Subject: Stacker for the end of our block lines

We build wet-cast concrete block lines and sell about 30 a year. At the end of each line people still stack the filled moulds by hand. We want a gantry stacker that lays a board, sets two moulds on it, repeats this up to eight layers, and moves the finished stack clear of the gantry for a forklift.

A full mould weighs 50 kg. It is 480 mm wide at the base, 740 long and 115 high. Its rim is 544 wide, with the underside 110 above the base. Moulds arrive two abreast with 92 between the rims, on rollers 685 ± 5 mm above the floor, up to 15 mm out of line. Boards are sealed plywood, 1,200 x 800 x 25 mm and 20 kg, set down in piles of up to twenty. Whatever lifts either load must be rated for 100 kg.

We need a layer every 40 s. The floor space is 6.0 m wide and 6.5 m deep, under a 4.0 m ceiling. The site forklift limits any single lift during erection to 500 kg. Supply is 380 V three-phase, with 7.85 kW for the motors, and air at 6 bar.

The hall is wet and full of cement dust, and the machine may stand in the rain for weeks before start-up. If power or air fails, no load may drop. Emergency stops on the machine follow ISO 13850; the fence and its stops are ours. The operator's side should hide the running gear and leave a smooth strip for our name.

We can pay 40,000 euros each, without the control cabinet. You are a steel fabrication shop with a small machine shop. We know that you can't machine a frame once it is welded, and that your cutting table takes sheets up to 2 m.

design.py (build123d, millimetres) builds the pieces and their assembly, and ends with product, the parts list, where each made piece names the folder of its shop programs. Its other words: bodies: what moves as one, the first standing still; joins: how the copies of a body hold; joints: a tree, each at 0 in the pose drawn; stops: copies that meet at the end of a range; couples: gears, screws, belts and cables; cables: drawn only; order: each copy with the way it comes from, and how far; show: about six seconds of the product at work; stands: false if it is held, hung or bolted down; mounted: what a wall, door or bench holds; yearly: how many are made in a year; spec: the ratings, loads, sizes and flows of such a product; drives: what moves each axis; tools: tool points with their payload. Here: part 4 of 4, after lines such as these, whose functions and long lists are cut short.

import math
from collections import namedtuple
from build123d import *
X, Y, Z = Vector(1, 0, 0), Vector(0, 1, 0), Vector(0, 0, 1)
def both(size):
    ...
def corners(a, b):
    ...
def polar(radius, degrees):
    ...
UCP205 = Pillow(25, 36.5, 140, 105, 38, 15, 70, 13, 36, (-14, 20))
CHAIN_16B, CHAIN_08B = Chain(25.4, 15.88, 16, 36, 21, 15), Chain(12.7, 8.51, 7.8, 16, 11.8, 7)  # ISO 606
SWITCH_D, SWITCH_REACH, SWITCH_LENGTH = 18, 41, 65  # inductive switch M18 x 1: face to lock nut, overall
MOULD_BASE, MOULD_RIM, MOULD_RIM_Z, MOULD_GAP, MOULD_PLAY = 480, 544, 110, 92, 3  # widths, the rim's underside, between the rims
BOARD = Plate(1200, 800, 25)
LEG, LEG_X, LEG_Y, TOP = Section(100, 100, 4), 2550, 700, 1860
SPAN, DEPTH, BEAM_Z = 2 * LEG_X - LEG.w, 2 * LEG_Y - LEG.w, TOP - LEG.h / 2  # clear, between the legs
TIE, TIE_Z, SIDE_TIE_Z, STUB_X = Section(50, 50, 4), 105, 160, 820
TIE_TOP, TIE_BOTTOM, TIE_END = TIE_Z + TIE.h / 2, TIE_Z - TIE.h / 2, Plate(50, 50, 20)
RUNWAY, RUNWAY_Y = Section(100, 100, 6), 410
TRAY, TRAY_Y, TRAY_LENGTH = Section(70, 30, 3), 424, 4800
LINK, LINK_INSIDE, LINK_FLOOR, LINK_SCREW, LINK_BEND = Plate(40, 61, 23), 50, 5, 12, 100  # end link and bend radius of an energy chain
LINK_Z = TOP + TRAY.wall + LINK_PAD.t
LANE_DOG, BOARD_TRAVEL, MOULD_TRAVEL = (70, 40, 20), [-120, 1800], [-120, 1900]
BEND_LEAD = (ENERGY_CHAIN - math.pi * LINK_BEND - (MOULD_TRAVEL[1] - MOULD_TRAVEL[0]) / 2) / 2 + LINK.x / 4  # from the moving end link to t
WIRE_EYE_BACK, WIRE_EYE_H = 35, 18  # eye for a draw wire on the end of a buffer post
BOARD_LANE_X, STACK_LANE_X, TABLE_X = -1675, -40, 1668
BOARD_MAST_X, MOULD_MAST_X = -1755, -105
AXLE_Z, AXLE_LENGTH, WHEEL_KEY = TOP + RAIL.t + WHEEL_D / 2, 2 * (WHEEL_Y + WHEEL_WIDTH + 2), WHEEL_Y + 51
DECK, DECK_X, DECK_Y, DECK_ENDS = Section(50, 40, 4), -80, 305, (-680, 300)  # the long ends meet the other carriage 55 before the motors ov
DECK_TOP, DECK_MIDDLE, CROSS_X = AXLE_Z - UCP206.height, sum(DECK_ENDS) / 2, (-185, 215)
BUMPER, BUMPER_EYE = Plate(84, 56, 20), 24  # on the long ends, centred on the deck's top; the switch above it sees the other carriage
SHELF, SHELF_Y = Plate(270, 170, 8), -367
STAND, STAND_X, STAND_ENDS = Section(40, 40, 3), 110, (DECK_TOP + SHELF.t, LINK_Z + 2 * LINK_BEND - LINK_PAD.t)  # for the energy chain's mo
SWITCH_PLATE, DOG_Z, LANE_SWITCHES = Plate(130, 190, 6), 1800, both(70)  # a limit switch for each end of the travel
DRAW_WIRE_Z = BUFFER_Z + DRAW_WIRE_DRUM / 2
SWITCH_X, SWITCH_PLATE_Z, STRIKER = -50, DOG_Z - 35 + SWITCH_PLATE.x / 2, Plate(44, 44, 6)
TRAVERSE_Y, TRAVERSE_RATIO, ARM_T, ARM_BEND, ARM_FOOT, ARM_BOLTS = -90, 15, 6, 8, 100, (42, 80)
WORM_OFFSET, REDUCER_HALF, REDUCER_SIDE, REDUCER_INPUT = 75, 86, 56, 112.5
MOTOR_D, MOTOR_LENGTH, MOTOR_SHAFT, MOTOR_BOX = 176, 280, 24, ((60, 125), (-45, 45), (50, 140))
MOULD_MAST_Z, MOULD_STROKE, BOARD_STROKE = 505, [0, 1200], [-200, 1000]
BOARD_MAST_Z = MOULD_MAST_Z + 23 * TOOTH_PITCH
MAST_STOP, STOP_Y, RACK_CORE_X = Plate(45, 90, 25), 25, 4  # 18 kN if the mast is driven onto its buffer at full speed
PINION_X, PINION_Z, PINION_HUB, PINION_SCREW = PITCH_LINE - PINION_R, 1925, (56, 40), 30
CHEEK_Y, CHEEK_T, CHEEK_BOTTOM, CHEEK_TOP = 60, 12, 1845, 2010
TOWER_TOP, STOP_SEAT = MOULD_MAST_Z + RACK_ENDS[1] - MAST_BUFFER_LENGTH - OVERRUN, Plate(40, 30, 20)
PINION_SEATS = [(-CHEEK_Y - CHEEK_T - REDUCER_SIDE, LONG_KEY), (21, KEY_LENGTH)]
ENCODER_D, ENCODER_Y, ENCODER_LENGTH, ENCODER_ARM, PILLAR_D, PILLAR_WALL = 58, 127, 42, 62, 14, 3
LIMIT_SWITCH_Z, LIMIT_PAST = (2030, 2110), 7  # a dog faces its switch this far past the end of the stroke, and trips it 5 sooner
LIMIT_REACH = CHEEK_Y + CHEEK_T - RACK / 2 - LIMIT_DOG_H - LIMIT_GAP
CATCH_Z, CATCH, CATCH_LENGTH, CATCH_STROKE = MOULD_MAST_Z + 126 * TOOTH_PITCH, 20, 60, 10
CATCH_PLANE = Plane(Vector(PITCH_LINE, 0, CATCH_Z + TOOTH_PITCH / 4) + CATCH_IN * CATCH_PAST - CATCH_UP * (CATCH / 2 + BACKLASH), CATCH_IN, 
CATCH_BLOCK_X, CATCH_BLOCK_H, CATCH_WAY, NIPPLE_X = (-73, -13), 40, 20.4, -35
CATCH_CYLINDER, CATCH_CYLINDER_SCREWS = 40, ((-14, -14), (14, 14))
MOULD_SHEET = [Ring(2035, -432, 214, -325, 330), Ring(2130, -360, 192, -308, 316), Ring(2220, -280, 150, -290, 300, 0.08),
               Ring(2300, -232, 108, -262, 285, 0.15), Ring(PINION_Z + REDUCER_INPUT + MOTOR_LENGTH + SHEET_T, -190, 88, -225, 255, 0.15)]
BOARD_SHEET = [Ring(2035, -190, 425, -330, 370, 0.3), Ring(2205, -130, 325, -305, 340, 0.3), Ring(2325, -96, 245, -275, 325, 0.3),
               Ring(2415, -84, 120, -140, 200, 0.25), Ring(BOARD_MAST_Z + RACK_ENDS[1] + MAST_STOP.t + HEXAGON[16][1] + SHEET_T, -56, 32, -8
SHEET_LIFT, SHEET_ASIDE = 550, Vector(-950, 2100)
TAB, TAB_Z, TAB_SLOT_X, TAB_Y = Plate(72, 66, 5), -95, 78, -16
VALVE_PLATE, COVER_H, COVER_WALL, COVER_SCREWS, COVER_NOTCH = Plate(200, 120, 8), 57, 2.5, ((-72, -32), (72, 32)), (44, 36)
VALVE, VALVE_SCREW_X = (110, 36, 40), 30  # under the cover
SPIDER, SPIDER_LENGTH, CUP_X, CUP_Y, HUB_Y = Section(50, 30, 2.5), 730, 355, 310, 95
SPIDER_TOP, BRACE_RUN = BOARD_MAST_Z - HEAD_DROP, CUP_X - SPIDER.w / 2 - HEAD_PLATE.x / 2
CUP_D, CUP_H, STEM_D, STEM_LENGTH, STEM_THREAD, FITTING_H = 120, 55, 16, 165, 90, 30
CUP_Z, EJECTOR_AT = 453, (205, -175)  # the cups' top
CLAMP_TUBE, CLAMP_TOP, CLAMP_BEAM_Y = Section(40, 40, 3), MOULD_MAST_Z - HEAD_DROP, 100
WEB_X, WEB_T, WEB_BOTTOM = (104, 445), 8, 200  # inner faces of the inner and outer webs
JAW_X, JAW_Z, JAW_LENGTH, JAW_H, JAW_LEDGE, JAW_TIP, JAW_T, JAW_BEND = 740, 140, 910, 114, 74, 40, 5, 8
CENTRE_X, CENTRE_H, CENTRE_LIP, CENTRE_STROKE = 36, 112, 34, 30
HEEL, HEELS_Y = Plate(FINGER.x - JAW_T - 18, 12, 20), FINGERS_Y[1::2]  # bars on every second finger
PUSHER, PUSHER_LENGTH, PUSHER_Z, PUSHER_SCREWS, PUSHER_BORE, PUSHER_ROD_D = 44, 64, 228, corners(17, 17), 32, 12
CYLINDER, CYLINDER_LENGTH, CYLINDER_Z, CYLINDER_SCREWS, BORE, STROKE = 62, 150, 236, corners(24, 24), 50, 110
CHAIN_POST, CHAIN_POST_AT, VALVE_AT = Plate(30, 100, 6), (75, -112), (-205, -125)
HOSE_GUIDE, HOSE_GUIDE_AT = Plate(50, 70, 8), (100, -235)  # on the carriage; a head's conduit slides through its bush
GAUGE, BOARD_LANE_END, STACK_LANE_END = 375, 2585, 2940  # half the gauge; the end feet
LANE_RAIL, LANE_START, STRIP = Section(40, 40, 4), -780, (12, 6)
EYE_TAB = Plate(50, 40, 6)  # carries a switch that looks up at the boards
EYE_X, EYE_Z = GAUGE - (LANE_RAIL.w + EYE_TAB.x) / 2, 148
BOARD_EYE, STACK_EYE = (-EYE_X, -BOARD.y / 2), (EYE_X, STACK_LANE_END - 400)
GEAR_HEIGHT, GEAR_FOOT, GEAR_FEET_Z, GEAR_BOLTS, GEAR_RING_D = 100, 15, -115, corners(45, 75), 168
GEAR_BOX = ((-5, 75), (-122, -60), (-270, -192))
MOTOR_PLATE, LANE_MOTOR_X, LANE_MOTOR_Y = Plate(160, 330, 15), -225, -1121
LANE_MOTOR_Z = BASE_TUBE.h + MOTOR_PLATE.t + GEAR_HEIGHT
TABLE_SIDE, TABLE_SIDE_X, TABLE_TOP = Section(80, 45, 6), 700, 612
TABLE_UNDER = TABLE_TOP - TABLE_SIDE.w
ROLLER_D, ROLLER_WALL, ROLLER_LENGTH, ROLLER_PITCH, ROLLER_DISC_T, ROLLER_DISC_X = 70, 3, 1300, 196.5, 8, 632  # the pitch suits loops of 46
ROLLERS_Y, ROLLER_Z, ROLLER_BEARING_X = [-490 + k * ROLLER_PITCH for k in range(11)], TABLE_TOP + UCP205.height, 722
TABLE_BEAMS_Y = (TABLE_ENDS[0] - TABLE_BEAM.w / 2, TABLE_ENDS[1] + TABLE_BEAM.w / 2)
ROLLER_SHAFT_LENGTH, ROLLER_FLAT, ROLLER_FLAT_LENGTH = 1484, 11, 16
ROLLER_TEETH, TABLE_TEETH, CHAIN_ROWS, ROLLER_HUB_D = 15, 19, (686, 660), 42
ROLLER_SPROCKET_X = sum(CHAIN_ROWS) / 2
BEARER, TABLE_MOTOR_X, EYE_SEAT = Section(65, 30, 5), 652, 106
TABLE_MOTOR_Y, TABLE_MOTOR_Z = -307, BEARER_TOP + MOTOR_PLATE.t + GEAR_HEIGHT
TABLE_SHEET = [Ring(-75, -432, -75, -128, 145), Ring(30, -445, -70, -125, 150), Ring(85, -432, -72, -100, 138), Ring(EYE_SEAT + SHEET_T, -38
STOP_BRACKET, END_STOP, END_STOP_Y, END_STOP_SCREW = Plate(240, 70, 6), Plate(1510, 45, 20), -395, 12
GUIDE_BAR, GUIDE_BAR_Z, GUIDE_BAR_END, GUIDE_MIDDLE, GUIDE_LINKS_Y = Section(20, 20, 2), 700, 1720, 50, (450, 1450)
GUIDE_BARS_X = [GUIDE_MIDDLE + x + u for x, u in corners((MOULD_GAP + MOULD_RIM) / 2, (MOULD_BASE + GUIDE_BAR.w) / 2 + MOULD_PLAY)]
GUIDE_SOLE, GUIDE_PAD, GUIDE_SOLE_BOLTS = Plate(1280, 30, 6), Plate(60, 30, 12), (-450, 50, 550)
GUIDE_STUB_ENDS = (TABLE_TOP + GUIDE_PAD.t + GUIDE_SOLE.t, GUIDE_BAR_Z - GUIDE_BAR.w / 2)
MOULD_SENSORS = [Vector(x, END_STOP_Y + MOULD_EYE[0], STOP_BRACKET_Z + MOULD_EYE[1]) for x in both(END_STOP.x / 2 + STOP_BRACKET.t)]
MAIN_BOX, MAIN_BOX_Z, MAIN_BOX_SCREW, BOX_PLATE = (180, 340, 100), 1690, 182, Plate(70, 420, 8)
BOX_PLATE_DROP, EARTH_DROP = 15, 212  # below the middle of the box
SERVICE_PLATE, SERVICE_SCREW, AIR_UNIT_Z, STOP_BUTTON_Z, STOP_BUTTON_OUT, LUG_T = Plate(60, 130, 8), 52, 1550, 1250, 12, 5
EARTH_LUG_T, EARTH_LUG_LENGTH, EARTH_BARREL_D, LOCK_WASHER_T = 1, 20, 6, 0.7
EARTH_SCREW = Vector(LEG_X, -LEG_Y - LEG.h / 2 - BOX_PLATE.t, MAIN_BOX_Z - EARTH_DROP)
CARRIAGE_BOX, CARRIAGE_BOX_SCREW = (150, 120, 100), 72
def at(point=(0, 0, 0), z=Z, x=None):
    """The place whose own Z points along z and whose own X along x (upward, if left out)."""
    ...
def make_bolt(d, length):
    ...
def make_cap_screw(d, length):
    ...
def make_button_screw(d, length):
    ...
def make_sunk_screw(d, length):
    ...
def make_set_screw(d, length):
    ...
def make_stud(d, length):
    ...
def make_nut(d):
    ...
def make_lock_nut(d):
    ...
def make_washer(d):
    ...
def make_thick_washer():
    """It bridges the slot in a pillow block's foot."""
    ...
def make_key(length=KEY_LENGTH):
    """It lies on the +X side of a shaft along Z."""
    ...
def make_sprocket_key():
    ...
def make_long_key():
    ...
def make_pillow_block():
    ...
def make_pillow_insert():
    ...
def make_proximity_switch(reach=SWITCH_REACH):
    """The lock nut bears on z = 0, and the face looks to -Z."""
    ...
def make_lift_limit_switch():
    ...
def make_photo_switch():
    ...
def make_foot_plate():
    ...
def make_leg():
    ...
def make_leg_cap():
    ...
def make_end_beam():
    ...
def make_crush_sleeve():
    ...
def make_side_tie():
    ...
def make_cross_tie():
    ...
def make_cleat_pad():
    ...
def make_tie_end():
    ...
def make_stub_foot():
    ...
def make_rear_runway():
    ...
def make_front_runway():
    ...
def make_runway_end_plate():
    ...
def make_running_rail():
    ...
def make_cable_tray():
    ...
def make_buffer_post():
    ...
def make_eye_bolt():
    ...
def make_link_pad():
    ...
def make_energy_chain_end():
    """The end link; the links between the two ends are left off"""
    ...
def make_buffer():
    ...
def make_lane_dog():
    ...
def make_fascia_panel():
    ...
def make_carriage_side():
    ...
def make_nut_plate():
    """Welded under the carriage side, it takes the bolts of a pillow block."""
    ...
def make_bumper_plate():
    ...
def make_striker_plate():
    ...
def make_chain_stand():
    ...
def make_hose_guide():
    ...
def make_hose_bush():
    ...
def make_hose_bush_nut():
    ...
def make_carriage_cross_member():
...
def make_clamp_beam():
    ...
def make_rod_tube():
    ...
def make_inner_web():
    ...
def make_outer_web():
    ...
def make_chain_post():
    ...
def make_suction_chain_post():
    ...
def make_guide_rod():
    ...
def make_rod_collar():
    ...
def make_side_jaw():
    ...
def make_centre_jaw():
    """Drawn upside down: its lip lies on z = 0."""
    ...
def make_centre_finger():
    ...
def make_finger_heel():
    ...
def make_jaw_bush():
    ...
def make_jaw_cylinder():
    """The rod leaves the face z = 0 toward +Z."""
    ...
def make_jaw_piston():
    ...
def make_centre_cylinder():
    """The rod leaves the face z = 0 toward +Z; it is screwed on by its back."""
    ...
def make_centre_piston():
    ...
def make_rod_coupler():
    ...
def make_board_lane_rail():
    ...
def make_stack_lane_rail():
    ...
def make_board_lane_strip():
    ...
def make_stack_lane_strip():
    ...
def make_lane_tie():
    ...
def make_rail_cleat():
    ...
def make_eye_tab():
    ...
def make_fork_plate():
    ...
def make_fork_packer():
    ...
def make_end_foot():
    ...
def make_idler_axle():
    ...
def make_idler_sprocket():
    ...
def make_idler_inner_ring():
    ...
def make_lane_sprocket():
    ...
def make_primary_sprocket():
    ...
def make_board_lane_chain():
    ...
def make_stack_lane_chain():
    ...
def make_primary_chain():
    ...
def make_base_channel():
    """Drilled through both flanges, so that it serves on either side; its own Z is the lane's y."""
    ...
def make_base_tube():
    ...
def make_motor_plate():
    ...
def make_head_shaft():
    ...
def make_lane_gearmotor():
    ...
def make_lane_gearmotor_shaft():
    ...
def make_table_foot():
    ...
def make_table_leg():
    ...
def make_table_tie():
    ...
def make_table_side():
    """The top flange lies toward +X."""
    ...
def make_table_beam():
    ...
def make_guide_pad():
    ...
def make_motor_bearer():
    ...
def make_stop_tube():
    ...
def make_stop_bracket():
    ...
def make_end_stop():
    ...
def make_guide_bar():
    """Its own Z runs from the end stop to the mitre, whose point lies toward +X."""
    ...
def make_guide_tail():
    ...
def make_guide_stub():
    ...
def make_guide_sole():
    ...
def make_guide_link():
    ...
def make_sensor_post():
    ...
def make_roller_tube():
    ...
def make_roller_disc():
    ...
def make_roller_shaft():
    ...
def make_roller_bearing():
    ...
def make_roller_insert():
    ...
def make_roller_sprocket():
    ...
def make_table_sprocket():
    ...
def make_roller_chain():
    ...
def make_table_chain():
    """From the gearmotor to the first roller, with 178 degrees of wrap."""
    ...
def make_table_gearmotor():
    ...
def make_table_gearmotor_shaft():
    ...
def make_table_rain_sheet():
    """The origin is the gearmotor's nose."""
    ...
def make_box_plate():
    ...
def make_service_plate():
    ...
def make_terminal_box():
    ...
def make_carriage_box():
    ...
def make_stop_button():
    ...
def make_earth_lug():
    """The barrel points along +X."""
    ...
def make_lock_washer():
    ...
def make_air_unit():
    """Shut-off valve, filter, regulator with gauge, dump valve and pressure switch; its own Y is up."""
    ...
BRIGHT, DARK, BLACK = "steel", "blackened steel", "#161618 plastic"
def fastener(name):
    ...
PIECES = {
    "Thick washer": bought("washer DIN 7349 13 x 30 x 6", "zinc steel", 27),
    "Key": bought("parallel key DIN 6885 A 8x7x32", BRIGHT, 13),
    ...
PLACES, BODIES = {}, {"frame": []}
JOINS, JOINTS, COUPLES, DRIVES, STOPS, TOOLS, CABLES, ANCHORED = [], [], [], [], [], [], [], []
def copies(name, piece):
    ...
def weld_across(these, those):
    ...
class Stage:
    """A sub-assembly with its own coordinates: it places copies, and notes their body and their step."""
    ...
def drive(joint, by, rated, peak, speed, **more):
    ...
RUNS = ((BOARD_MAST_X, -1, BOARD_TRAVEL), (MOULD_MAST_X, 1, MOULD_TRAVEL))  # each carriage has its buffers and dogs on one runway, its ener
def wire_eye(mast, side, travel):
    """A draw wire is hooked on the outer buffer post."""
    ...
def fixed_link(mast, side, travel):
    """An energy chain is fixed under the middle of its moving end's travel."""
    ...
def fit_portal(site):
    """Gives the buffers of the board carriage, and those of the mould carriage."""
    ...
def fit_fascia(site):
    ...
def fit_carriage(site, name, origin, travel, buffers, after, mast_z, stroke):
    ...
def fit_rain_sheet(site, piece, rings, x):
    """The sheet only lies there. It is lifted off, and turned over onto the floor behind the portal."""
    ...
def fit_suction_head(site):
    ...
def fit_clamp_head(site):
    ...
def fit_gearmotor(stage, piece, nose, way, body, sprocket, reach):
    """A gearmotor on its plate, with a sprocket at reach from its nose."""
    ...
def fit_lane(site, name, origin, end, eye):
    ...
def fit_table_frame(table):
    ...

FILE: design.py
def fit_table_guides(table):
    """The end stop and the guide bars are one weldment, which is bolted to the brackets and the rear beam."""
    guides = table.aside("guides")
    stop = guides.put("End stop", [(0, END_STOP_Y, GUIDE_BAR_Z)])
    bars = guides.put("Guide bar", [at((x, END_STOP_Y + END_STOP.y / 2, GUIDE_BAR_Z), Y, X * side) for x, side in zip(GUIDE_BARS_X, 2 * both(1))], weld=stop)
    guides.put("Guide tail", [at((x, END_STOP_Y - END_STOP.y / 2, GUIDE_BAR_Z), -Y) for x in GUIDE_BARS_X], weld=stop)
    weld_across(bars[1:3], guides.put("Guide link", [(GUIDE_MIDDLE, y, GUIDE_BAR_Z) for y in GUIDE_LINKS_Y]))
    stubs = guides.put("Guide stub", [(x, TABLE_BEAMS_Y[1], sum(GUIDE_STUB_ENDS) / 2) for x in GUIDE_BARS_X], -Z, weld=bars)
    guides.put("Guide sole", [(0, TABLE_BEAMS_Y[1], GUIDE_STUB_ENDS[0] - GUIDE_SOLE.t / 2)], -Z, weld=stubs)
    table.add(guides)
    table.screw("Bolt M8x16", [(x, TABLE_BEAMS_Y[1], GUIDE_STUB_ENDS[0]) for x in GUIDE_SOLE_BOLTS])
    for side in both(1):
        table.screw("Bolt M8x16", [(side * (END_STOP.x / 2 + STOP_BRACKET.t), END_STOP_Y + y, GUIDE_BAR_Z) for y in both(END_STOP_SCREW)], X * side)

def fit_table(site):
    table, sprockets = Stage("table", origin=Location((TABLE_X, 0, 0))), []
    fit_table_frame(table)
    nose = Vector(TABLE_MOTOR_X, TABLE_MOTOR_Y, TABLE_MOTOR_Z)
    motor, pinion = fit_gearmotor(table, "Table gearmotor", nose, X, "table drive", "Table sprocket", CHAIN_ROWS[0] - TABLE_MOTOR_X)
    drive("table drive", motor, 150, 230, 240)  # 40 rpm, 185 mm a second
    eye = nose + (GEAR_FEET_Z, 0, TABLE_SHEET[-1].z)
    table.put("Table rain sheet", [nose], Z, 190)
    table.screw_with_washer("Bolt M10x16", 10, [eye])
    for k, y in enumerate(ROLLERS_Y):
        roller = table.aside(f"roller {k + 1}", f"roller {k + 1}")
        on_axis = lambda x, side=1: at((x, y, ROLLER_Z), X * side)
        shaft = roller.put("Roller shaft", [on_axis(0)])
        discs = [roller.put("Roller disc", [on_axis(side * ROLLER_DISC_X, side)], X * side, weld=shaft)[0] for side in both(1)]  # fillets of 6, all round
        roller.put("Roller tube", [on_axis(0)], X, 1450, weld=discs)
        sprockets += roller.put("Roller sprocket", [on_axis(ROLLER_SPROCKET_X)], X)
        roller.screw("Set screw M8x10", [(ROLLER_SPROCKET_X, y, ROLLER_Z + ROLLER_FLAT + 10)])
        for side in both(1):
            roller.bearing(("Roller bearing", "Roller insert"), UCP205, on_axis(side * ROLLER_BEARING_X, side), "frame")
        table.add(roller)
        table.joint(roller.body, "hinge", "frame", roller.body, (0, y, ROLLER_Z), X)
    for side in both(1):
        bolts = [(side * ROLLER_BEARING_X, y + u) for y in ROLLERS_Y for u in both(UCP205.pitch / 2)]
        table.screw_with_washer("Bolt M10x35", 10, [(x, y, TABLE_TOP + UCP205.foot) for x, y in bolts])
        for x, y in bolts:
            table.put("Lock nut M10", [at((x, y, TABLE_TOP - TABLE_SIDE.wall), -Z)], -Z, 30)
    first = table.chain("Table chain", [at((CHAIN_ROWS[0], ROLLERS_Y[0], ROLLER_Z), X, Y)])
    COUPLES.append({"follows": "roller 1", "drive": "table drive", "between": sprockets[:1] + pinion, "belt": first[0]})
    for k, y in enumerate(ROLLERS_Y[:-1]):
        loop = table.chain("Roller chain", [at((CHAIN_ROWS[1 - k % 2], y, ROLLER_Z), X, Y)])
        COUPLES.append({"follows": f"roller {k + 2}", "drive": f"roller {k + 1}", "between": [sprockets[k + 1], sprockets[k]], "belt": loop[0]})
    fit_table_guides(table)
    for side, sensor in zip(both(1), MOULD_SENSORS):
        table.screw("Photo switch", [sensor], X * side)
    site.add(table, Z, 800)


def stop_button_face(x, y):
    """The back of a leg, toward its outer edge."""
    return Plane((x + math.copysign(STOP_BUTTON_OUT, x), y + LEG.h / 2, STOP_BUTTON_Z), -X, Y)


BOX_FACE, AIR_FACE = Plane((LEG_X, -LEG_Y - LEG.h / 2, MAIN_BOX_Z), X, -Y), Plane((LEG_X, LEG_Y - LEG.h / 2, AIR_UNIT_Z), X, -Y)


def fit_service_plates(frame, legs, side):
    for y, leg in zip(both(LEG_Y), legs):
        face = stop_button_face(side * LEG_X, y)
        frame.put("Service plate", [face.location], face.z_dir, weld=[leg])
    if side > 0:
        frame.put("Box plate", [BOX_FACE.location * Pos(0, -BOX_PLATE_DROP)], -Y, weld=legs[:1])
        frame.put("Service plate", [AIR_FACE.location], -Y, weld=legs[1:])


def fit_services(site):
    buttons = [("Stop button", stop_button_face(x, y), SERVICE_SCREW) for x, y in corners(LEG_X, LEG_Y)]
    for piece, face, reach in [("Terminal box", BOX_FACE, MAIN_BOX_SCREW), ("Air unit", AIR_FACE, SERVICE_SCREW), *buttons]:
        seat = face.offset(SERVICE_PLATE.t)
        site.put(piece, [seat.location], face.z_dir)
        site.screw("Button screw M6x12", [seat.from_local_coords((0, y, LUG_T)) for y in both(reach)], face.z_dir)
    site.screw("Lock washer", [EARTH_SCREW], -Y)
    site.put("Earth lug", [at(EARTH_SCREW - Y * LOCK_WASHER_T, -Y, -X)], -Y, 20)
    site.screw("Button screw M6x8", [EARTH_SCREW - Y * (LOCK_WASHER_T + EARTH_LUG_T)], -Y)


def fit_carriage_box(stage):
    z = DECK_TOP + SHELF.t
    stage.put("Carriage box", [(DECK_X, SHELF_Y, z)])
    stage.screw("Button screw M6x12", [(DECK_X, SHELF_Y + y, z + LUG_T) for y in both(CARRIAGE_BOX_SCREW)])


# ---------------------------------------------------------------- cables and hoses

# The links of the energy chains, and glands, tees and ties are left off
HOSE = "white plastic"
GLAND_Y, GLAND_Z = -LEG_Y - LEG.h / 2 - BOX_PLATE.t - MAIN_BOX[2] / 2, MAIN_BOX_Z - MAIN_BOX[1] / 2


def wire_traverse(site, name, run):
    """Two motor leads, a signal lead and a hose lie side by side in the tray and the energy chain, and drop into the carriage's box."""
    (mast, side, _), body, fixed = run, f"{name} carriage", fixed_link(*run)
    box_x, box_top = mast + side * DECK_X, DECK_TOP + SHELF.t + CARRIAGE_BOX[2]
    lying, bend_x = LINK_Z + LINK.t / 2, box_x - STAND_X - BEND_LEAD

    def loop(across):
        y, upper = fixed.Y + across, lying + 2 * LINK_BEND
        return [((TRAY_LENGTH / 2, y, lying), -X), ((fixed.X, y, lying), -X), ((bend_x, y, lying), -X, body), ((bend_x - LINK_BEND, y, lying + LINK_BEND), Z, body),
                ((bend_x, y, upper), X, body), ((box_x - STAND_X + LINK.x / 2, y, upper), X, body), ((box_x + 2 * across, side * (SHELF_Y - 45), box_top), -Z, body)]

    for k, across in enumerate((-17, -5, 7)):
        n = k + 3 * (side < 0)
        x, y, turn = LEG_X - 45 + 14 * side, GLAND_Y - 30 + 13 * n, LEG_X - 22 + 13 * n
        site.cable(12, ((x, y, GLAND_Z), -Z), ((x, y, 1340), -Z), ((x - 85, y, 1250 - 14 * side), -X), ((x - 165 - 20 * side, y, 1350), (0.2, 0, 1)),
                   ((turn - 148, -LEG_Y - 50, 1680), (0.2, 0.2, 1)), ((turn - 103, -LEG_Y + 30, TOP + 50), (1, 1, 0.6)),
                   ((turn, fixed.Y + across - 45, lying + 14 * (side < 0)), Y), ((turn - 45, fixed.Y + across, lying), -X), *loop(across))
    over = [((LEG_X - 70, 250, lying + 30), -Y), ((LEG_X - 70, 100 - TRAY_Y, lying), -Y)] if side > 0 else []
    site.cable(8, ((LEG_X + 42, LEG_Y - 85 - 8 * side, AIR_UNIT_Z), X), ((LEG_X + 135 - 15 * side, LEG_Y - 110, AIR_UNIT_Z + 170), Z),
               ((LEG_X + 70, LEG_Y - 190, TOP + 45), (-1, -1, 0)), *over, *loop(18), finish=HOSE)
    eye = wire_eye(*run) - Y * side * WIRE_EYE_H
    site.cable(1, (eye, X * -side), ((mast + side * (SWITCH_X + 20), eye.Y, eye.Z), X * -side, body), finish=BRIGHT)  # draw wire


def wire_carriage(site, name, origin, crown_y, crown_z):
    """Leads go on from the carriage's box. Gives the head's conduit as far as its guide."""
    stage = site.onto(f"{name} carriage", origin)
    face, motor_y = SHELF_Y + CARRIAGE_BOX[1] / 2, PINION_SEATS[0][0]
    stage.cable(12, ((-80, face, 1985), Y), ((-70, -262, 2050), Z), ((PINION_X + WORM_OFFSET + MOTOR_BOX[1][0], motor_y - 100, 2115), X))
    stage.cable(12, ((-140, face, 1960), Y), ((-210, -255, 1985), -X), ((-400, -220, 1990), -X), ((-500, -90, 2000), Y),
                ((-505, TRAVERSE_Y + 105, AXLE_Z - WORM_OFFSET + MOTOR_BOX[1][1]), -Z))
    back = SWITCH_LENGTH - SWITCH_REACH
    tail, plate_y = CHEEK_Y + CHEEK_T + SWITCH_LENGTH - LIMIT_REACH, DECK_Y - DECK.w / 2 - SWITCH_PLATE.t
    ends = [[((-60, 150, z + 5), X), ((RACK_CORE_X, tail, z), -Y)] for z in LIMIT_SWITCH_Z]
    ends += [[((PINION_X, ENCODER_Y + 30, PINION_Z + ENCODER_D / 2), -Z)]]
    ends += [[((SWITCH_X + x, 205, 1920), -Z), ((SWITCH_X + x, 205, DOG_Z + 45), -Z), ((SWITCH_X + x, plate_y - back, DOG_Z), Y)] for x in LANE_SWITCHES[::-1]]
    ends.insert(-1, [((SWITCH_X, 200, 1920), -Z), ((SWITCH_X, 200, DRAW_WIRE_Z + ENCODER_D / 2), -Z)])
    for k, end in enumerate(ends):
        stage.cable(5, ((-105 - 7 * k, face, 1988), Y), ((-135 - 6 * k, -180, 2035), Y), ((-135 - 6 * k, 70, 2035), Y), *end)
    stage.cable(5, ((-140, face, 1940), Y), ((-210, -262, 2005), -X), ((-470, -262, 1990), -X), ((DECK_ENDS[0] + back, -DECK_Y, DECK_TOP + BUMPER_EYE), -X))
    for d, along, finish in ((6, 8, HOSE), (5, 28, "black rubber")):  # the catch's air, and its reed switches
        port = CATCH_PLANE.from_local_coords((CATCH_BLOCK_X[0] - along, -CATCH_CYLINDER / 2, 0))
        stage.cable(d, ((-88 - along / 2, face, 1970), Y), ((-122 - along / 2, -200, 2070), (0, 1, 1.5)), ((port.X - 25, -95, TOWER_TOP + 25), Y),
                    ((port.X, -46, TOWER_TOP + 5), (0.2, 0.5, -1)), (port, Y), finish=finish)
    (x, y), mast = HOSE_GUIDE_AT, f"{name} mast"
    way = [((-x, face - 15, DECK_TOP + SHELF.t + CARRIAGE_BOX[2]), Z, stage.body), ((-x, crown_y, crown_z - x), Z, mast), ((0, crown_y, crown_z), X, mast),
           ((x, crown_y, crown_z - x), -Z, mast), ((x, y, 2020), -Z, stage.body), ((x, y, DECK_TOP - DECK.h), -Z, stage.body)]
    return [(stage.point(p), stage.way(heading), body) for p, heading, body in way]


def switch_tail(x, mast_z):
    return ((x, TAB_Y - SWITCH_LENGTH + SWITCH_REACH, mast_z + TAB_Z), -Y)


def wire_clamp_head(site, drop):
    head = site.onto("clamp head", Location((MOULD_MAST_X, 0, 0)))
    (x, y), z, half = VALVE_AT, CLAMP_TOP + VALVE_PLATE.t, VALVE[0] / 2
    down = [((CHAIN_POST_AT[0], -128, z + 95), -Z), ((-10, -138, z + 22), -X), ((x + half, y - 8, z + 22), -X)]
    site.cable(18, *drop, *((head.point(p), way, head.body) for p, way in down))  # corrugated conduit with hose and lead, tied to the chain post
    head.cable(5, switch_tail(TAB_SLOT_X, MOULD_MAST_Z), ((30, -90, 380), (-1, 0, -0.5)), ((-90, y + 14, z + 28), -X), ((x + half, y + 14, z + 28), -X))
    for k, port in enumerate((WEB_X[1] - 15, WEB_X[1] - CYLINDER_LENGTH + 15)):
        head.cable(8, ((x + half, y + 5 + 9 * k, z + 12), X), ((-90, y + 5 + 9 * k, z + 14), X), ((0, -100 + 9 * k, z + 45), X), ((200, -50, z + 50 - 12 * k), X),
                   ((port, 0, CYLINDER_Z + CYLINDER / 2), -Z), finish=HOSE)
        head.cable(8, ((x - half, y - 5 + 12 * k, z + 20), -X), ((x - half - 55, y - 5 + 12 * k, z + 22), -X), ((-port - 15 * k, -55, z + 45), Y),
                   ((-port, 0, CYLINDER_Z + CYLINDER / 2), -Z), finish=HOSE)
    for k, port in enumerate(a + b for a, b in corners(WEB_X[0] - PUSHER_LENGTH / 2, PUSHER_LENGTH / 2 - 8)):
        gap = math.copysign(WEB_X[0] - 18, port) + 8 * (k % 2) - 4  # between the centre jaw's lip and the web
        head.cable(6, ((x + half, y - 14, z + 5 + 7 * k), X), ((x + half + 45, y - 14, z + 5 + 7 * k), X), ((gap, -200, CLAMP_TOP - 20), -Z),
                   ((gap, -145, PUSHER_Z), Y), ((port, -PUSHER / 2, PUSHER_Z), Y), finish=HOSE)


def wire_suction_head(site, drop):
    head = site.onto("suction head", Location((BOARD_MAST_X, 0, 0)))
    (x, y), z, half, top = EJECTOR_AT, SPIDER_TOP + VALVE_PLATE.t, VALVE[0] / 2, CUP_Z + STEM_LENGTH + FITTING_H
    down = [((-CHAIN_POST_AT[0], 122, z + 95), -Z), ((10, 125, z + 25), X), ((300, -40, z + 22), (1, -1, 0)), ((x + 160, y + 55, z + 20), -Y),
            ((x + 105, y, z + 20), -X), ((x + half, y, z + 20), -X)]
    site.cable(18, *drop, *((head.point(p), way, head.body) for p, way in down))  # its loop holds the 200 by which the head goes lower
    head.cable(5, switch_tail(-TAB_SLOT_X, BOARD_MAST_Z), ((-20, -125, z + 70), (1, -0.5, -0.5)), ((x - 105, y + 14, z + 28), X), ((x - half, y + 14, z + 28), X))
    for k, (sx, sy) in enumerate(corners(1, 1)):
        start = [((x - half, y - 13 + 9 * k, z + 14), -X), ((x - 110, y - 13 + 9 * k, z + 16), -X)]
        middle = [((-70, -110 + 9 * k, z + 40), (-1, 0.3, 0.3))] if sx < 0 else [((20, -130 + 9 * sy, z + 45), (0, 0.3, 1)), ((110, -100 + 9 * sy, z + 95), (1, 0.3, 0.5))]
        head.cable(8, *start, *middle, ((sx * 290, 12 * sy, top + 105), (sx, sy, 0.2)), ((sx * CUP_X, sy * (CUP_Y - 80), top + 80), (0, sy, -0.4)),
                   ((sx * CUP_X, sy * CUP_Y, top), -Z), finish=HOSE)


def wire_floor(site):
    """Motor leads run down the leg and along the low ties; their spare length is coiled round the lane motors."""
    def down_the_leg(k, z=230):
        """Down its outer face, and round its back at that height."""
        x, y = LEG_X + LEG.w / 2 + 8, 14 * (k - 1) - LEG_Y
        return [((LEG_X + 5 + 15 * k, GLAND_Y + 25, GLAND_Z), -Z), ((LEG_X + 72, -LEG_Y - 50, GLAND_Z - 110 + 14 * k), (0, 1, -0.8)),
                ((x, y, 1250), -Z), ((x, y, z + 160), -Z), ((x + 4, -LEG_Y + 55, z + 40 + 14 * k), (0, 1, -1)), ((LEG_X, -LEG_Y + 80, z + 14 * k), -X)]

    def onto_tie(k):
        return [*down_the_leg(k), ((LEG_X - 140, behind, TIE_Z + 14 * (k - 1)), -X)]

    def coil(origin):
        lane, radius, points = site.onto("frame", origin), GEAR_RING_D / 2 + 12, []
        for k in range(-2, 24):
            up, ahead = polar(1, 45 * k)
            point = (LANE_MOTOR_X + 142 + 13 * k / 8 - 58 * up, LANE_MOTOR_Y - radius * ahead, LANE_MOTOR_Z + radius * up)
            points.append((point, (58 * ahead, -radius * up, -radius * ahead)))
        box_x, box_y = LANE_MOTOR_X - sum(GEAR_BOX[2]) / 2, LANE_MOTOR_Y + sum(GEAR_BOX[1]) / 2 - 12
        points += [((box_x - 70, LANE_MOTOR_Y - 10, LANE_MOTOR_Z + 125), (1, -1, 0.2)), ((box_x, box_y, LANE_MOTOR_Z + GEAR_BOX[0][1]), -Z)]
        return [(lane.point(p), lane.way(way)) for p, way in [((-60, -LEG_Y, 20), -Y), ((-75, -930, 80), -Y), *points]]

    behind, nose = -LEG_Y + TIE.w / 2 + 8, TABLE_X + TABLE_MOTOR_X + sum(GEAR_BOX[2]) / 2
    site.cable(12, *onto_tie(0), ((nose - 30, -520, 60), Y), ((nose, TABLE_MOTOR_Y, 70), Y), ((nose, TABLE_MOTOR_Y + 108, 190), Z),
               ((nose, TABLE_MOTOR_Y + 108, TABLE_MOTOR_Z + GEAR_BOX[0][0]), Z))
    site.cable(12, *onto_tie(1), ((STACK_LANE_X + 200, behind, TIE_Z), -X), ((STACK_LANE_X + 10, behind + 50, 40), -X), *coil(STACK_LANE))
    site.cable(12, *onto_tie(2), ((BOARD_LANE_X + 380, behind, TIE_Z + 14), -X), ((BOARD_LANE_X + 320, behind + 70, TIE_Z + 14), Y),
               ((BOARD_LANE_X + 280, 400, 20), Y), *coil(BOARD_LANE))
    left, right = (p + X * (TABLE_X + side * (SWITCH_LENGTH - SWITCH_REACH)) for side, p in zip(both(1), MOULD_SENSORS))
    site.cable(5, *down_the_leg(3, 850)[:-1], ((right.X + 50, right.Y - 60, right.Z), Y), (right, -X))
    under = [((x, TABLE_BEAMS_Y[0] + 60, TABLE_UNDER - 10), -X) for x in (right.X, left.X)]
    site.cable(5, *down_the_leg(2.6, 700)[:-1], ((LEG_X - 46, -LEG_Y + 150, TABLE_TOP), -Z), *under, ((left.X - 45, left.Y - 40, TABLE_TOP + 20), (0, 0.6, 1)), (left, X))
    barrel = EARTH_SCREW - (EARTH_LUG_LENGTH, EARTH_BARREL_D / 2 + 0.4, 0)
    site.cable(5, ((LEG_X - 50, GLAND_Y + 38, GLAND_Z), -Z), (barrel, X), finish="#7fae2a plastic")  # earth of the frame
    for k, (origin, eye) in enumerate(((STACK_LANE, STACK_EYE), (BOARD_LANE, BOARD_EYE))):
        x, y, z = site.onto("frame", origin).point((*eye, EYE_Z - SWITCH_LENGTH + SWITCH_REACH))
        along_tie = [((u, behind + 10, TIE_Z + 7 * k), -X) for u in (LEG_X - 140, x + 30)]
        along_rail = [((x + EYE_TAB.x / 2 - 4, v, EYE_Z + 14), Y) for v in (behind + 200, y - 200)]
        site.cable(5, *down_the_leg(3.5 + k / 2), *along_tie, ((x, behind + 60, TIE_Z + 10), Y), *along_rail, ((x, y - 30, z - 25), Y), ((x, y, z), Z))
    for k, (x, y) in enumerate(corners(LEG_X, LEG_Y)):  # a lead to each stop button
        side, z = math.copysign(1, x), BEAM_Z - 40 + 10 * (k % 2)
        start, outside = ((LEG_X + 60 * side, GLAND_Y + MAIN_BOX[2] / 2, z), Y), x + 60 * side
        under_runway = [((u, 10 * k - RUNWAY_Y, BEAM_Z - RUNWAY.h / 2 - 6), -X) for u in (LEG_X - 200, -LEG_X - 10)] if x < 0 else []
        along_beam = [((outside, v, z), Y) for v in (-250, LEG_Y - 150)] if y > 0 else []
        past_leg = [((outside, y + LEG.h / 2, z - 60), (0, 1, -1))] if x > 0 or y > 0 else []
        top = stop_button_face(x, y).from_local_coords((0, 34, SERVICE_PLATE.t + 30))
        site.cable(8, start, *under_runway, *along_beam, *past_leg, (top + Z * 300, -Z), (top, -Z))
    site.cable(5, ((LEG_X + 22, LEG_Y - 91, AIR_UNIT_Z + 56), Z), ((LEG_X + 70, LEG_Y - 250, BEAM_Z - 22), -Y), ((LEG_X + 70, -LEG_Y, BEAM_Z - 22), -Y),
               ((LEG_X + 70, GLAND_Y + MAIN_BOX[2] / 2, BEAM_Z - 22), -Y))


# ---------------------------------------------------------------- the whole machine

BOARD_CARRIAGE, MOULD_CARRIAGE = at((BOARD_MAST_X, 0, 0), x=-X), at((MOULD_MAST_X, 0, 0))
BOARD_LANE, STACK_LANE = at((BOARD_LANE_X, 0, 0), x=-X), at((STACK_LANE_X, 0, 0))
RELEASED = {"board catch": CATCH_STROKE, "mould catch": CATCH_STROKE}
AT_TABLE, OVER_STACK = TABLE_X + GUIDE_MIDDLE - MOULD_MAST_X, STACK_LANE_X - MOULD_MAST_X
AT_BOARDS, BOARD_OVER_STACK = BOARD_LANE_X - BOARD_MAST_X, STACK_LANE_X - BOARD_MAST_X
RIM_HELD = JAW_X - STROKE - JAW_LEDGE - (MOULD_BASE + MOULD_RIM) / 2  # the inner edge of a rim whose mould touches the shut ledge
CENTRE_GRIP = RIM_HELD + CENTRE_X - JAW_T - HEEL.x
GRIPPED = {"left jaw": STROKE, "right jaw": STROKE, "left centre jaw": CENTRE_GRIP, "right centre jaw": CENTRE_GRIP}
BOARD_TOP = TIE_TOP + LANE_RAIL.h + STRIP[1] + (CHAIN_16B.roller + CHAIN_16B.height) / 2 + BOARD.t
ON_BOARD = round(BOARD_TOP - CUP_Z + CUP_H)
ON_TABLE, ON_STACK = (round(z + MOULD_RIM_Z - 10 - JAW_Z - JAW_T) for z in (ROLLER_Z + ROLLER_D / 2, BOARD_TOP))  # ledges 10 under the rims

SITE = Stage("site")
BOARD_BUFFERS, MOULD_BUFFERS = fit_portal(SITE)
fit_table(SITE)
fit_carriage(SITE, "mould", MOULD_CARRIAGE, MOULD_TRAVEL, MOULD_BUFFERS, {**RELEASED, "mould lift": 900}, MOULD_MAST_Z, MOULD_STROKE)
fit_carriage(SITE, "board", BOARD_CARRIAGE, BOARD_TRAVEL, BOARD_BUFFERS, {**RELEASED, "mould lift": 900, "mould traverse": AT_TABLE}, BOARD_MAST_Z, BOARD_STROKE)
fit_clamp_head(SITE)
fit_suction_head(SITE)
fit_lane(SITE, "stack lane", STACK_LANE, STACK_LANE_END, STACK_EYE)
fit_lane(SITE, "board lane", BOARD_LANE, BOARD_LANE_END, BOARD_EYE)
fit_services(SITE)
fit_fascia(SITE)
SHEETS = [fit_rain_sheet(SITE, "Mould rain sheet", MOULD_SHEET, MOULD_MAST_X), fit_rain_sheet(SITE, "Board rain sheet", BOARD_SHEET, BOARD_MAST_X)]
wire_traverse(SITE, "board", RUNS[0])
wire_traverse(SITE, "mould", RUNS[1])
wire_clamp_head(SITE, wire_carriage(SITE, "mould", MOULD_CARRIAGE, -235, 2260))
wire_suction_head(SITE, wire_carriage(SITE, "board", BOARD_CARRIAGE, -268, 2335))
wire_floor(SITE)

if __name__ == "__main__":
    assembly = Compound(children=[
        *copies("Foot plate", make_foot_plate()),  # Foot plate
        *copies("Leg", make_leg()),  # Leg
        *copies("Side tie", make_side_tie()),  # Side tie
        *copies("End beam", make_end_beam()),  # End beam
        *copies("Crush sleeve", make_crush_sleeve()),  # Crush sleeve
        *copies("Leg cap", make_leg_cap()),  # Leg cap
        *copies("Box plate", make_box_plate()),  # Box plate
        *copies("Service plate", make_service_plate()),  # Service plate
        *copies("Cross tie", make_cross_tie()),  # Cross tie
        *copies("Tie end", make_tie_end()),  # Tie end
        *copies("Stub foot", make_stub_foot()),  # Stub foot
        *copies("Cleat pad", make_cleat_pad()),  # Cleat pad
        *copies("Washer M16", make_washer(16)),  # Washer M16
        *copies("Bolt M16x120", make_bolt(16, 120)),  # Bolt M16x120
        *copies("Runway end plate", make_runway_end_plate()),  # Runway end plate
        *copies("Front runway", make_front_runway()),  # Front runway
        *copies("Rear runway", make_rear_runway()),  # Rear runway
        *copies("Buffer post", make_buffer_post()),  # Buffer post
        *copies("Cable tray", make_cable_tray()),  # Cable tray
        *copies("Lane dog", make_lane_dog()),  # Lane dog
        *copies("Running rail", make_running_rail()),  # Running rail
        *copies("Buffer", make_buffer()),  # Buffer
        *copies("Link pad", make_link_pad()),  # Link pad
        *copies("Eye bolt", make_eye_bolt()),  # Eye bolt
        *copies("Energy chain end", make_energy_chain_end()),  # Energy chain end
        *copies("Sunk screw M6x12", make_sunk_screw(6, 12)),  # Sunk screw M6x12
        *copies("Bolt M16x140", make_bolt(16, 140)),  # Bolt M16x140
        *copies("Lock nut M16", make_lock_nut(16)),  # Lock nut M16
        *copies("Table foot", make_table_foot()),  # Table foot
        *copies("Table leg", make_table_leg()),  # Table leg
        *copies("Table tie", make_table_tie()),  # Table tie
        *copies("Motor bearer", make_motor_bearer()),  # Motor bearer
        *copies("Motor plate", make_motor_plate()),  # Motor plate
        *copies("Table side", make_table_side()),  # Table side
        *copies("Table beam", make_table_beam()),  # Table beam
        *copies("Guide pad", make_guide_pad()),  # Guide pad
        *copies("Stop tube", make_stop_tube()),  # Stop tube
        *copies("Stop bracket", make_stop_bracket()),  # Stop bracket
        *copies("Sensor post", make_sensor_post()),  # Sensor post
        *copies("Table gearmotor", make_table_gearmotor()),  # Table gearmotor
        *copies("Table gearmotor shaft", make_table_gearmotor_shaft()),  # Table gearmotor shaft
        *copies("Bolt M12x50", make_bolt(12, 50)),  # Bolt M12x50
        *copies("Bolt M12x30", make_bolt(12, 30)),  # Bolt M12x30
        *copies("Table sprocket", make_table_sprocket()),  # Table sprocket
        *copies("Set screw M8x10", make_set_screw(8, 10)),  # Set screw M8x10
        *copies("Table rain sheet", make_table_rain_sheet()),  # Table rain sheet
        *copies("Washer M10", make_washer(10)),  # Washer M10
        *copies("Bolt M10x16", make_bolt(10, 16)),  # Bolt M10x16
        *copies("Roller shaft", make_roller_shaft()),  # Roller shaft
        *copies("Roller disc", make_roller_disc()),  # Roller disc
        *copies("Roller tube", make_roller_tube()),  # Roller tube
        *copies("Roller sprocket", make_roller_sprocket()),  # Roller sprocket
        *copies("Roller bearing", make_roller_bearing()),  # Roller bearing
        *copies("Roller insert", make_roller_insert()),  # Roller insert
        *copies("Set screw M6x6", make_set_screw(6, 6)),  # Set screw M6x6
        *copies("Bolt M10x35", make_bolt(10, 35)),  # Bolt M10x35
        *copies("Lock nut M10", make_lock_nut(10)),  # Lock nut M10
        *copies("Table chain", make_table_chain()),  # Table chain
        *copies("Roller chain", make_roller_chain()),  # Roller chain
        *copies("End stop", make_end_stop()),  # End stop
        *copies("Guide bar", make_guide_bar()),  # Guide bar
        *copies("Guide tail", make_guide_tail()),  # Guide tail
        *copies("Guide link", make_guide_link()),  # Guide link
        *copies("Guide stub", make_guide_stub()),  # Guide stub
        *copies("Guide sole", make_guide_sole()),  # Guide sole
        *copies("Bolt M8x16", make_bolt(8, 16)),  # Bolt M8x16
        *copies("Photo switch", make_photo_switch()),  # Photo switch
        *copies("Carriage side", make_carriage_side()),  # Carriage side
        *copies("Carriage cross member", make_carriage_cross_member()),  # Carriage cross member
        *copies("Post", make_post()),  # Post
        *copies("Post cap", make_post_cap()),  # Post cap
        *copies("Box shelf", make_box_shelf()),  # Box shelf
        *copies("Chain stand", make_chain_stand()),  # Chain stand
        *copies("Nut plate", make_nut_plate()),  # Nut plate
        *copies("Hose guide", make_hose_guide()),  # Hose guide
        *copies("Striker plate", make_striker_plate()),  # Striker plate
        *copies("Bumper plate", make_bumper_plate()),  # Bumper plate
        *copies("Switch plate", make_switch_plate()),  # Switch plate
        *copies("Striker pad", make_striker_pad()),  # Striker pad
        *copies("Proximity switch", make_proximity_switch()),  # Proximity switch
        *copies("Lift limit switch", make_lift_limit_switch()),  # Lift limit switch
        *copies("Draw wire encoder", make_draw_wire_encoder()),  # Draw wire encoder
        *copies("Hose bush", make_hose_bush()),  # Hose bush
        *copies("Hose bush nut", make_hose_bush_nut()),  # Hose bush nut
        *copies("Guide plate", make_guide_plate()),  # Guide plate
        *copies("Bearing cheek", make_bearing_cheek()),  # Bearing cheek
        *copies("Reducer cheek", make_reducer_cheek()),  # Reducer cheek
        *copies("Housing foot", make_housing_foot()),  # Housing foot
        *copies("Stop seat", make_stop_seat()),  # Stop seat
        *copies("Stop post", make_stop_post()),  # Stop post
        *copies("Mesh shim", make_mesh_shim()),  # Mesh shim
        *copies("Block plate", make_block_plate()),  # Block plate
        *copies("Guide block", make_guide_block()),  # Guide block
        *copies("Cap screw M8x35", make_cap_screw(8, 35)),  # Cap screw M8x35
        *copies("Cap screw M8x25", make_cap_screw(8, 25)),  # Cap screw M8x25
        *copies("Mast rack", make_mast_rack()),  # Mast rack
        *copies("Profile rail", make_profile_rail()),  # Profile rail
        *copies("Cap screw M8x30", make_cap_screw(8, 30)),  # Cap screw M8x30
        *copies("Cap screw M8x16", make_cap_screw(8, 16)),  # Cap screw M8x16
        *copies("Mast stop", make_mast_stop()),  # Mast stop
        *copies("Bolt M16x45", make_bolt(16, 45)),  # Bolt M16x45
        *copies("Cap screw M6x35", make_cap_screw(6, 35)),  # Cap screw M6x35
        *copies("Mast buffer", make_mast_buffer()),  # Mast buffer
        *copies("Catch block", make_catch_block()),  # Catch block
        *copies("Catch cylinder", make_catch_cylinder()),  # Catch cylinder
        *copies("Catch piston", make_catch_piston()),  # Catch piston
        *copies("Catch", make_catch()),  # Catch
        *copies("Cap screw M5x50", make_cap_screw(5, 50)),  # Cap screw M5x50
        *copies("Grease nipple", make_grease_nipple()),  # Grease nipple
        *copies("Pinion shaft", make_pinion_shaft()),  # Pinion shaft
        *copies("Key", make_key()),  # Key
        *copies("Pinion", make_pinion()),  # Pinion
        *copies("Long key", make_long_key()),  # Long key
        *copies("Reducer case", make_reducer_case()),  # Reducer case
        *copies("Worm wheel", make_worm_wheel()),  # Worm wheel
        *copies("Worm", make_worm()),  # Worm
        *copies("Brake motor", make_brake_motor()),  # Brake motor
        *copies("Motor rotor", make_motor_rotor()),  # Motor rotor
        *copies("Cap screw M10x25", make_cap_screw(10, 25)),  # Cap screw M10x25
        *copies("Flange bearing", make_flange_bearing()),  # Flange bearing
        *copies("Flange insert", make_flange_insert()),  # Flange insert
        *copies("Washer M12", make_washer(12)),  # Washer M12
        *copies("Encoder pillar", make_encoder_pillar()),  # Encoder pillar
        *copies("Encoder", make_encoder()),  # Encoder
        *copies("Encoder hub", make_encoder_hub()),  # Encoder hub
        *copies("Cap screw M6x70", make_cap_screw(6, 70)),  # Cap screw M6x70
        *copies("Bolt M10x75", make_bolt(10, 75)),  # Bolt M10x75
        *copies("Bridge washer", make_bridge_washer()),  # Bridge washer
        *copies("Axle", make_axle()),  # Axle
        *copies("Torque arm", make_torque_arm()),  # Torque arm
        *copies("Cap screw M8x20", make_cap_screw(8, 20)),  # Cap screw M8x20
        *copies("Pillow block", make_pillow_block()),  # Pillow block
        *copies("Pillow insert", make_pillow_insert()),  # Pillow insert
        *copies("Wheel", make_wheel()),  # Wheel
        *copies("Axle sprocket", make_axle_sprocket()),  # Axle sprocket
        *copies("Axle chain", make_axle_chain()),  # Axle chain
        *copies("Bolt M10x70", make_bolt(10, 70)),  # Bolt M10x70
        *copies("Carriage box", make_carriage_box()),  # Carriage box

        *copies("Button screw M6x12", make_button_screw(6, 12)),  # Button screw M6x12
        *copies("Keeper bar", make_keeper_bar()),  # Keeper bar
        *copies("Cam follower", make_cam_follower()),  # Cam follower
        *copies("Thick washer", make_thick_washer()),  # Thick washer
        *copies("Bolt M12x80", make_bolt(12, 80)),  # Bolt M12x80
        *copies("Clamp beam", make_clamp_beam()),  # Clamp beam
        *copies("Clamp head plate", make_clamp_head_plate()),  # Clamp head plate
        *copies("Inner web", make_inner_web()),  # Inner web
        *copies("Outer web", make_outer_web()),  # Outer web
        *copies("Rod tube", make_rod_tube()),  # Rod tube
        *copies("Valve plate", make_valve_plate()),  # Valve plate
        *copies("Chain post", make_chain_post()),  # Chain post
        *copies("Centre jaw", make_centre_jaw()),  # Centre jaw
        *copies("Centre finger", make_centre_finger()),  # Centre finger
        *copies("Finger heel", make_finger_heel()),  # Finger heel
        *copies("Jaw bush", make_jaw_bush()),  # Jaw bush
        *copies("Cap screw M5x8", make_cap_screw(5, 8)),  # Cap screw M5x8
        *copies("Centre cylinder", make_centre_cylinder()),  # Centre cylinder
        *copies("Centre piston", make_centre_piston()),  # Centre piston
        *copies("Sunk screw M6x16", make_sunk_screw(6, 16)),  # Sunk screw M6x16
        *copies("Cap screw M6x16", make_cap_screw(6, 16)),  # Cap screw M6x16
        *copies("Rod collar", make_rod_collar()),  # Rod collar
        *copies("Guide rod", make_guide_rod()),  # Guide rod
        *copies("Jaw cylinder", make_jaw_cylinder()),  # Jaw cylinder
        *copies("Jaw piston", make_jaw_piston()),  # Jaw piston
        *copies("Rod coupler", make_rod_coupler()),  # Rod coupler
        *copies("Stud M12x200", make_stud(12, 200)),  # Stud M12x200
        *copies("Nut M12", make_nut(12)),  # Nut M12
        *copies("Side jaw", make_side_jaw()),  # Side jaw
        *copies("Clamp valve", make_clamp_valve()),  # Clamp valve
        *copies("Cap screw M5x45", make_cap_screw(5, 45)),  # Cap screw M5x45
        *copies("Valve cover", make_valve_cover()),  # Valve cover
        *copies("Washer M6", make_washer(6)),  # Washer M6
        *copies("Cap screw M6x65", make_cap_screw(6, 65)),  # Cap screw M6x65
        *copies("Clamp socket flange", make_clamp_socket_flange()),  # Clamp socket flange
        *copies("Clamp socket", make_clamp_socket()),  # Clamp socket
        *copies("Clamp switch tab", make_clamp_switch_tab()),  # Clamp switch tab
        *copies("Bolt M12x20", make_bolt(12, 20)),  # Bolt M12x20
        *copies("Switch nut", make_switch_nut()),  # Switch nut
        *copies("Hanger sleeve", make_hanger_sleeve()),  # Hanger sleeve
        *copies("Flag", make_flag()),  # Flag
        *copies("Spider spine", make_spider_spine()),  # Spider spine
        *copies("Cup beam", make_cup_beam()),  # Cup beam
        *copies("Head plate", make_head_plate()),  # Head plate
        *copies("Spider hub", make_spider_hub()),  # Spider hub
        *copies("Spider brace", make_spider_brace()),  # Spider brace
        *copies("Suction chain post", make_suction_chain_post()),  # Suction chain post
        *copies("Cup holder", make_cup_holder()),  # Cup holder
        *copies("Suction cup", make_suction_cup()),  # Suction cup
        *copies("Stem nut", make_stem_nut()),  # Stem nut
        *copies("Vacuum ejector", make_vacuum_ejector()),  # Vacuum ejector
        *copies("Socket flange", make_socket_flange()),  # Socket flange
        *copies("Socket", make_socket()),  # Socket
        *copies("Switch tab", make_switch_tab()),  # Switch tab
        *copies("Stack lane rail", make_stack_lane_rail()),  # Stack lane rail
        *copies("Stack lane strip", make_stack_lane_strip()),  # Stack lane strip
        *copies("Rail cleat", make_rail_cleat()),  # Rail cleat
        *copies("Eye tab", make_eye_tab()),  # Eye tab
        *copies("Fork packer", make_fork_packer()),  # Fork packer
        *copies("Fork plate", make_fork_plate()),  # Fork plate
        *copies("End foot", make_end_foot()),  # End foot
        *copies("Lane tie", make_lane_tie()),  # Lane tie
        *copies("Idler sprocket", make_idler_sprocket()),  # Idler sprocket
        *copies("Idler inner ring", make_idler_inner_ring()),  # Idler inner ring
        *copies("Idler axle", make_idler_axle()),  # Idler axle
        *copies("Nut M10", make_nut(10)),  # Nut M10
        *copies("Stud M10x200", make_stud(10, 200)),  # Stud M10x200
        *copies("Base channel", make_base_channel()),  # Base channel
        *copies("Base tube", make_base_tube()),  # Base tube
        *copies("Lane gearmotor", make_lane_gearmotor()),  # Lane gearmotor
        *copies("Lane gearmotor shaft", make_lane_gearmotor_shaft()),  # Lane gearmotor shaft
        *copies("Lane sprocket", make_lane_sprocket()),  # Lane sprocket
        *copies("Primary sprocket", make_primary_sprocket()),  # Primary sprocket
        *copies("Sprocket key", make_sprocket_key()),  # Sprocket key
        *copies("Head shaft", make_head_shaft()),  # Head shaft
        *copies("Bolt M12x45", make_bolt(12, 45)),  # Bolt M12x45
        *copies("Lock nut M12", make_lock_nut(12)),  # Lock nut M12
        *copies("Primary chain", make_primary_chain()),  # Primary chain
        *copies("Stack lane chain", make_stack_lane_chain()),  # Stack lane chain
        *copies("Board lane rail", make_board_lane_rail()),  # Board lane rail
        *copies("Board lane strip", make_board_lane_strip()),  # Board lane strip
        *copies("Board lane chain", make_board_lane_chain()),  # Board lane chain
        *copies("Terminal box", make_terminal_box()),  # Terminal box
        *copies("Stop button", make_stop_button()),  # Stop button
        *copies("Air unit", make_air_unit()),  # Air unit
        *copies("Lock washer", make_lock_washer()),  # Lock washer
        *copies("Earth lug", make_earth_lug()),  # Earth lug
        *copies("Button screw M6x8", make_button_screw(6, 8)),  # Button screw M6x8
        *copies("Fascia panel", make_fascia_panel()),  # Fascia panel
        *copies("Button screw M6x10", make_button_screw(6, 10)),  # Button screw M6x10
        *copies("Mould rain sheet", make_mould_rain_sheet()),  # Mould rain sheet
        *copies("Board rain sheet", make_board_rain_sheet()),  # Board rain sheet
    ])

product = {
    "name": "Twin-mast gantry block stacker",
    "yearly": 30,
    "pieces": {name: PIECES.get(name) or fastener(name) for name in PLACES},
    "bodies": BODIES,
    "joins": JOINS,
    "joints": JOINTS,  # both carriages reach the stack lane; the PLC lets one in at a time by their encoders
    "stops": STOPS,
    "couples": COUPLES,
    "drives": DRIVES,
    "tools": TOOLS,
    # The cabinet (isolator, 25 A breaker, PLC, seven inverters, brake contactors, safety relay) stands apart and plugs into the terminal box.
    # 380 V three-phase, with earth: each motor has an inverter, which also guards it against overload.
    #   Each lift and traverse inverter has a braking resistor of 400 ohms and 260 W in the cabinet, for lowering and for the stop ramps.
    #   Cores of 1.5 mm2 bear 16 A; the 1.5 kW motors draw 3.7 A, 5.6 A at peak. Motors and brakes take 29 poles of one socket.
    #   An earth wire goes to a screw of its own on the leg; carriages, lane drives and table are earthed by their motors' leads.
    #   Lift and traverse motors: energy chain, carriage box, then a lead of 12 each, with two cores from the brake's contactor.
    #   Lane and table motors: a lead of 12 each, down the leg and along the low ties.
    # 24 V, 5 A, fused in the cabinet, by the other socket. To the PLC's inputs go, from each carriage (leads of 5, then one of 12 in the
    #   energy chain): lift encoder, draw-wire encoder, four limit switches, and the catch's
    #   reed switches, without whose "out" the lift won't lower. Stations are taught on the encoders. Each head's float, reed or vacuum
    #   switches come by its conduit of 18.
    #   A lift's dog runs past its limit switch as the mast brakes, so the PLC latches the trip until the mast is jogged back.
    #   A lane's switch conducts while it sees nothing, so a cut lead stops the lane; a timer ends a run that outlasts the lane's length.
    #   The outputs work the catch valves, both coils of the clamp valve, and the ejector's suction and blow-off valves.
    # The two contacts of each of the four stop buttons (leads of 8) drop the safety relay. At once the air is dumped, the clamp valve centres,
    #   so that the jaws stay where they are, and the inverters ramp down: 0.6 s and 180 mm for a carriage. Check valves hold both loads.
    #   After 0.7 s torque goes off and the brakes fall in; after 1 s the catches enter the standing racks.
    #   Chains, rollers and heads are open, so the site's fence, with its gate switches and stop buttons at both lane ends, belongs in the same circuit.
    # Air, 6 bar, from the works' main into the air unit: a hose of 8 in each energy chain, on to catch valve, clamp valve and ejector.
    #   A check valve ahead of each catch valve keeps a burst hose from dropping the catch. The blow-off valve feeds the cups behind their check valve.
    "cables": CABLES,
    "order": SITE.steps,  # screws in tapped holes, set screws and rod couplers go in with thread locker
    "stands": False,
    "mounted": ANCHORED,  # anchored to the floor slab; the anchors belong to the site and aren't drawn
    "show": [
        {"move": {f"{sheet}.slide": SHEET_LIFT for sheet in SHEETS}, "seconds": 0.3},  # the rain sheets come off
        {"move": {**{f"{sheet}.turn": 180 for sheet in SHEETS}, **RELEASED}, "seconds": 0.6},
        {"move": {"mould lift": 950, "board traverse": AT_BOARDS, "board lane": 120, "table drive": 240}, "seconds": 1.1},
        {"move": {"mould traverse": AT_TABLE, "board lift": ON_BOARD, "table drive": 540}, "seconds": 1.2},  # a board is taken
        {"move": {"mould lift": ON_TABLE, "board lift": 500}, "seconds": 0.8},
        {"move": {**GRIPPED, "board traverse": BOARD_OVER_STACK}, "seconds": 1.1},  # two moulds are gripped
        {"move": {"mould lift": 950, "board lift": ON_BOARD}, "seconds": 0.8},  # the board is laid
        {"move": {"board lift": 0}, "seconds": 0.3},
        {"move": {"mould traverse": OVER_STACK, "board traverse": 0}, "seconds": 1.2},
        {"move": {"mould lift": ON_STACK}, "seconds": 0.9},
        {"move": dict.fromkeys(GRIPPED, 0), "seconds": 0.4},  # the moulds stand on the board
        {"move": {"mould lift": 400}, "seconds": 0.3},
        {"move": {"stack lane": 120}, "seconds": 0.4},
    ],
    "spec": {
        "grams": 1496000,
        "volts": 380,
        "watts": 7850,
        "loads": [{"on": tool["on"], "newtons": 10 * tool["payload_kg"], "way": [0, 0, -1], "at": tool["at"]} for tool in TOOLS],
    },
}
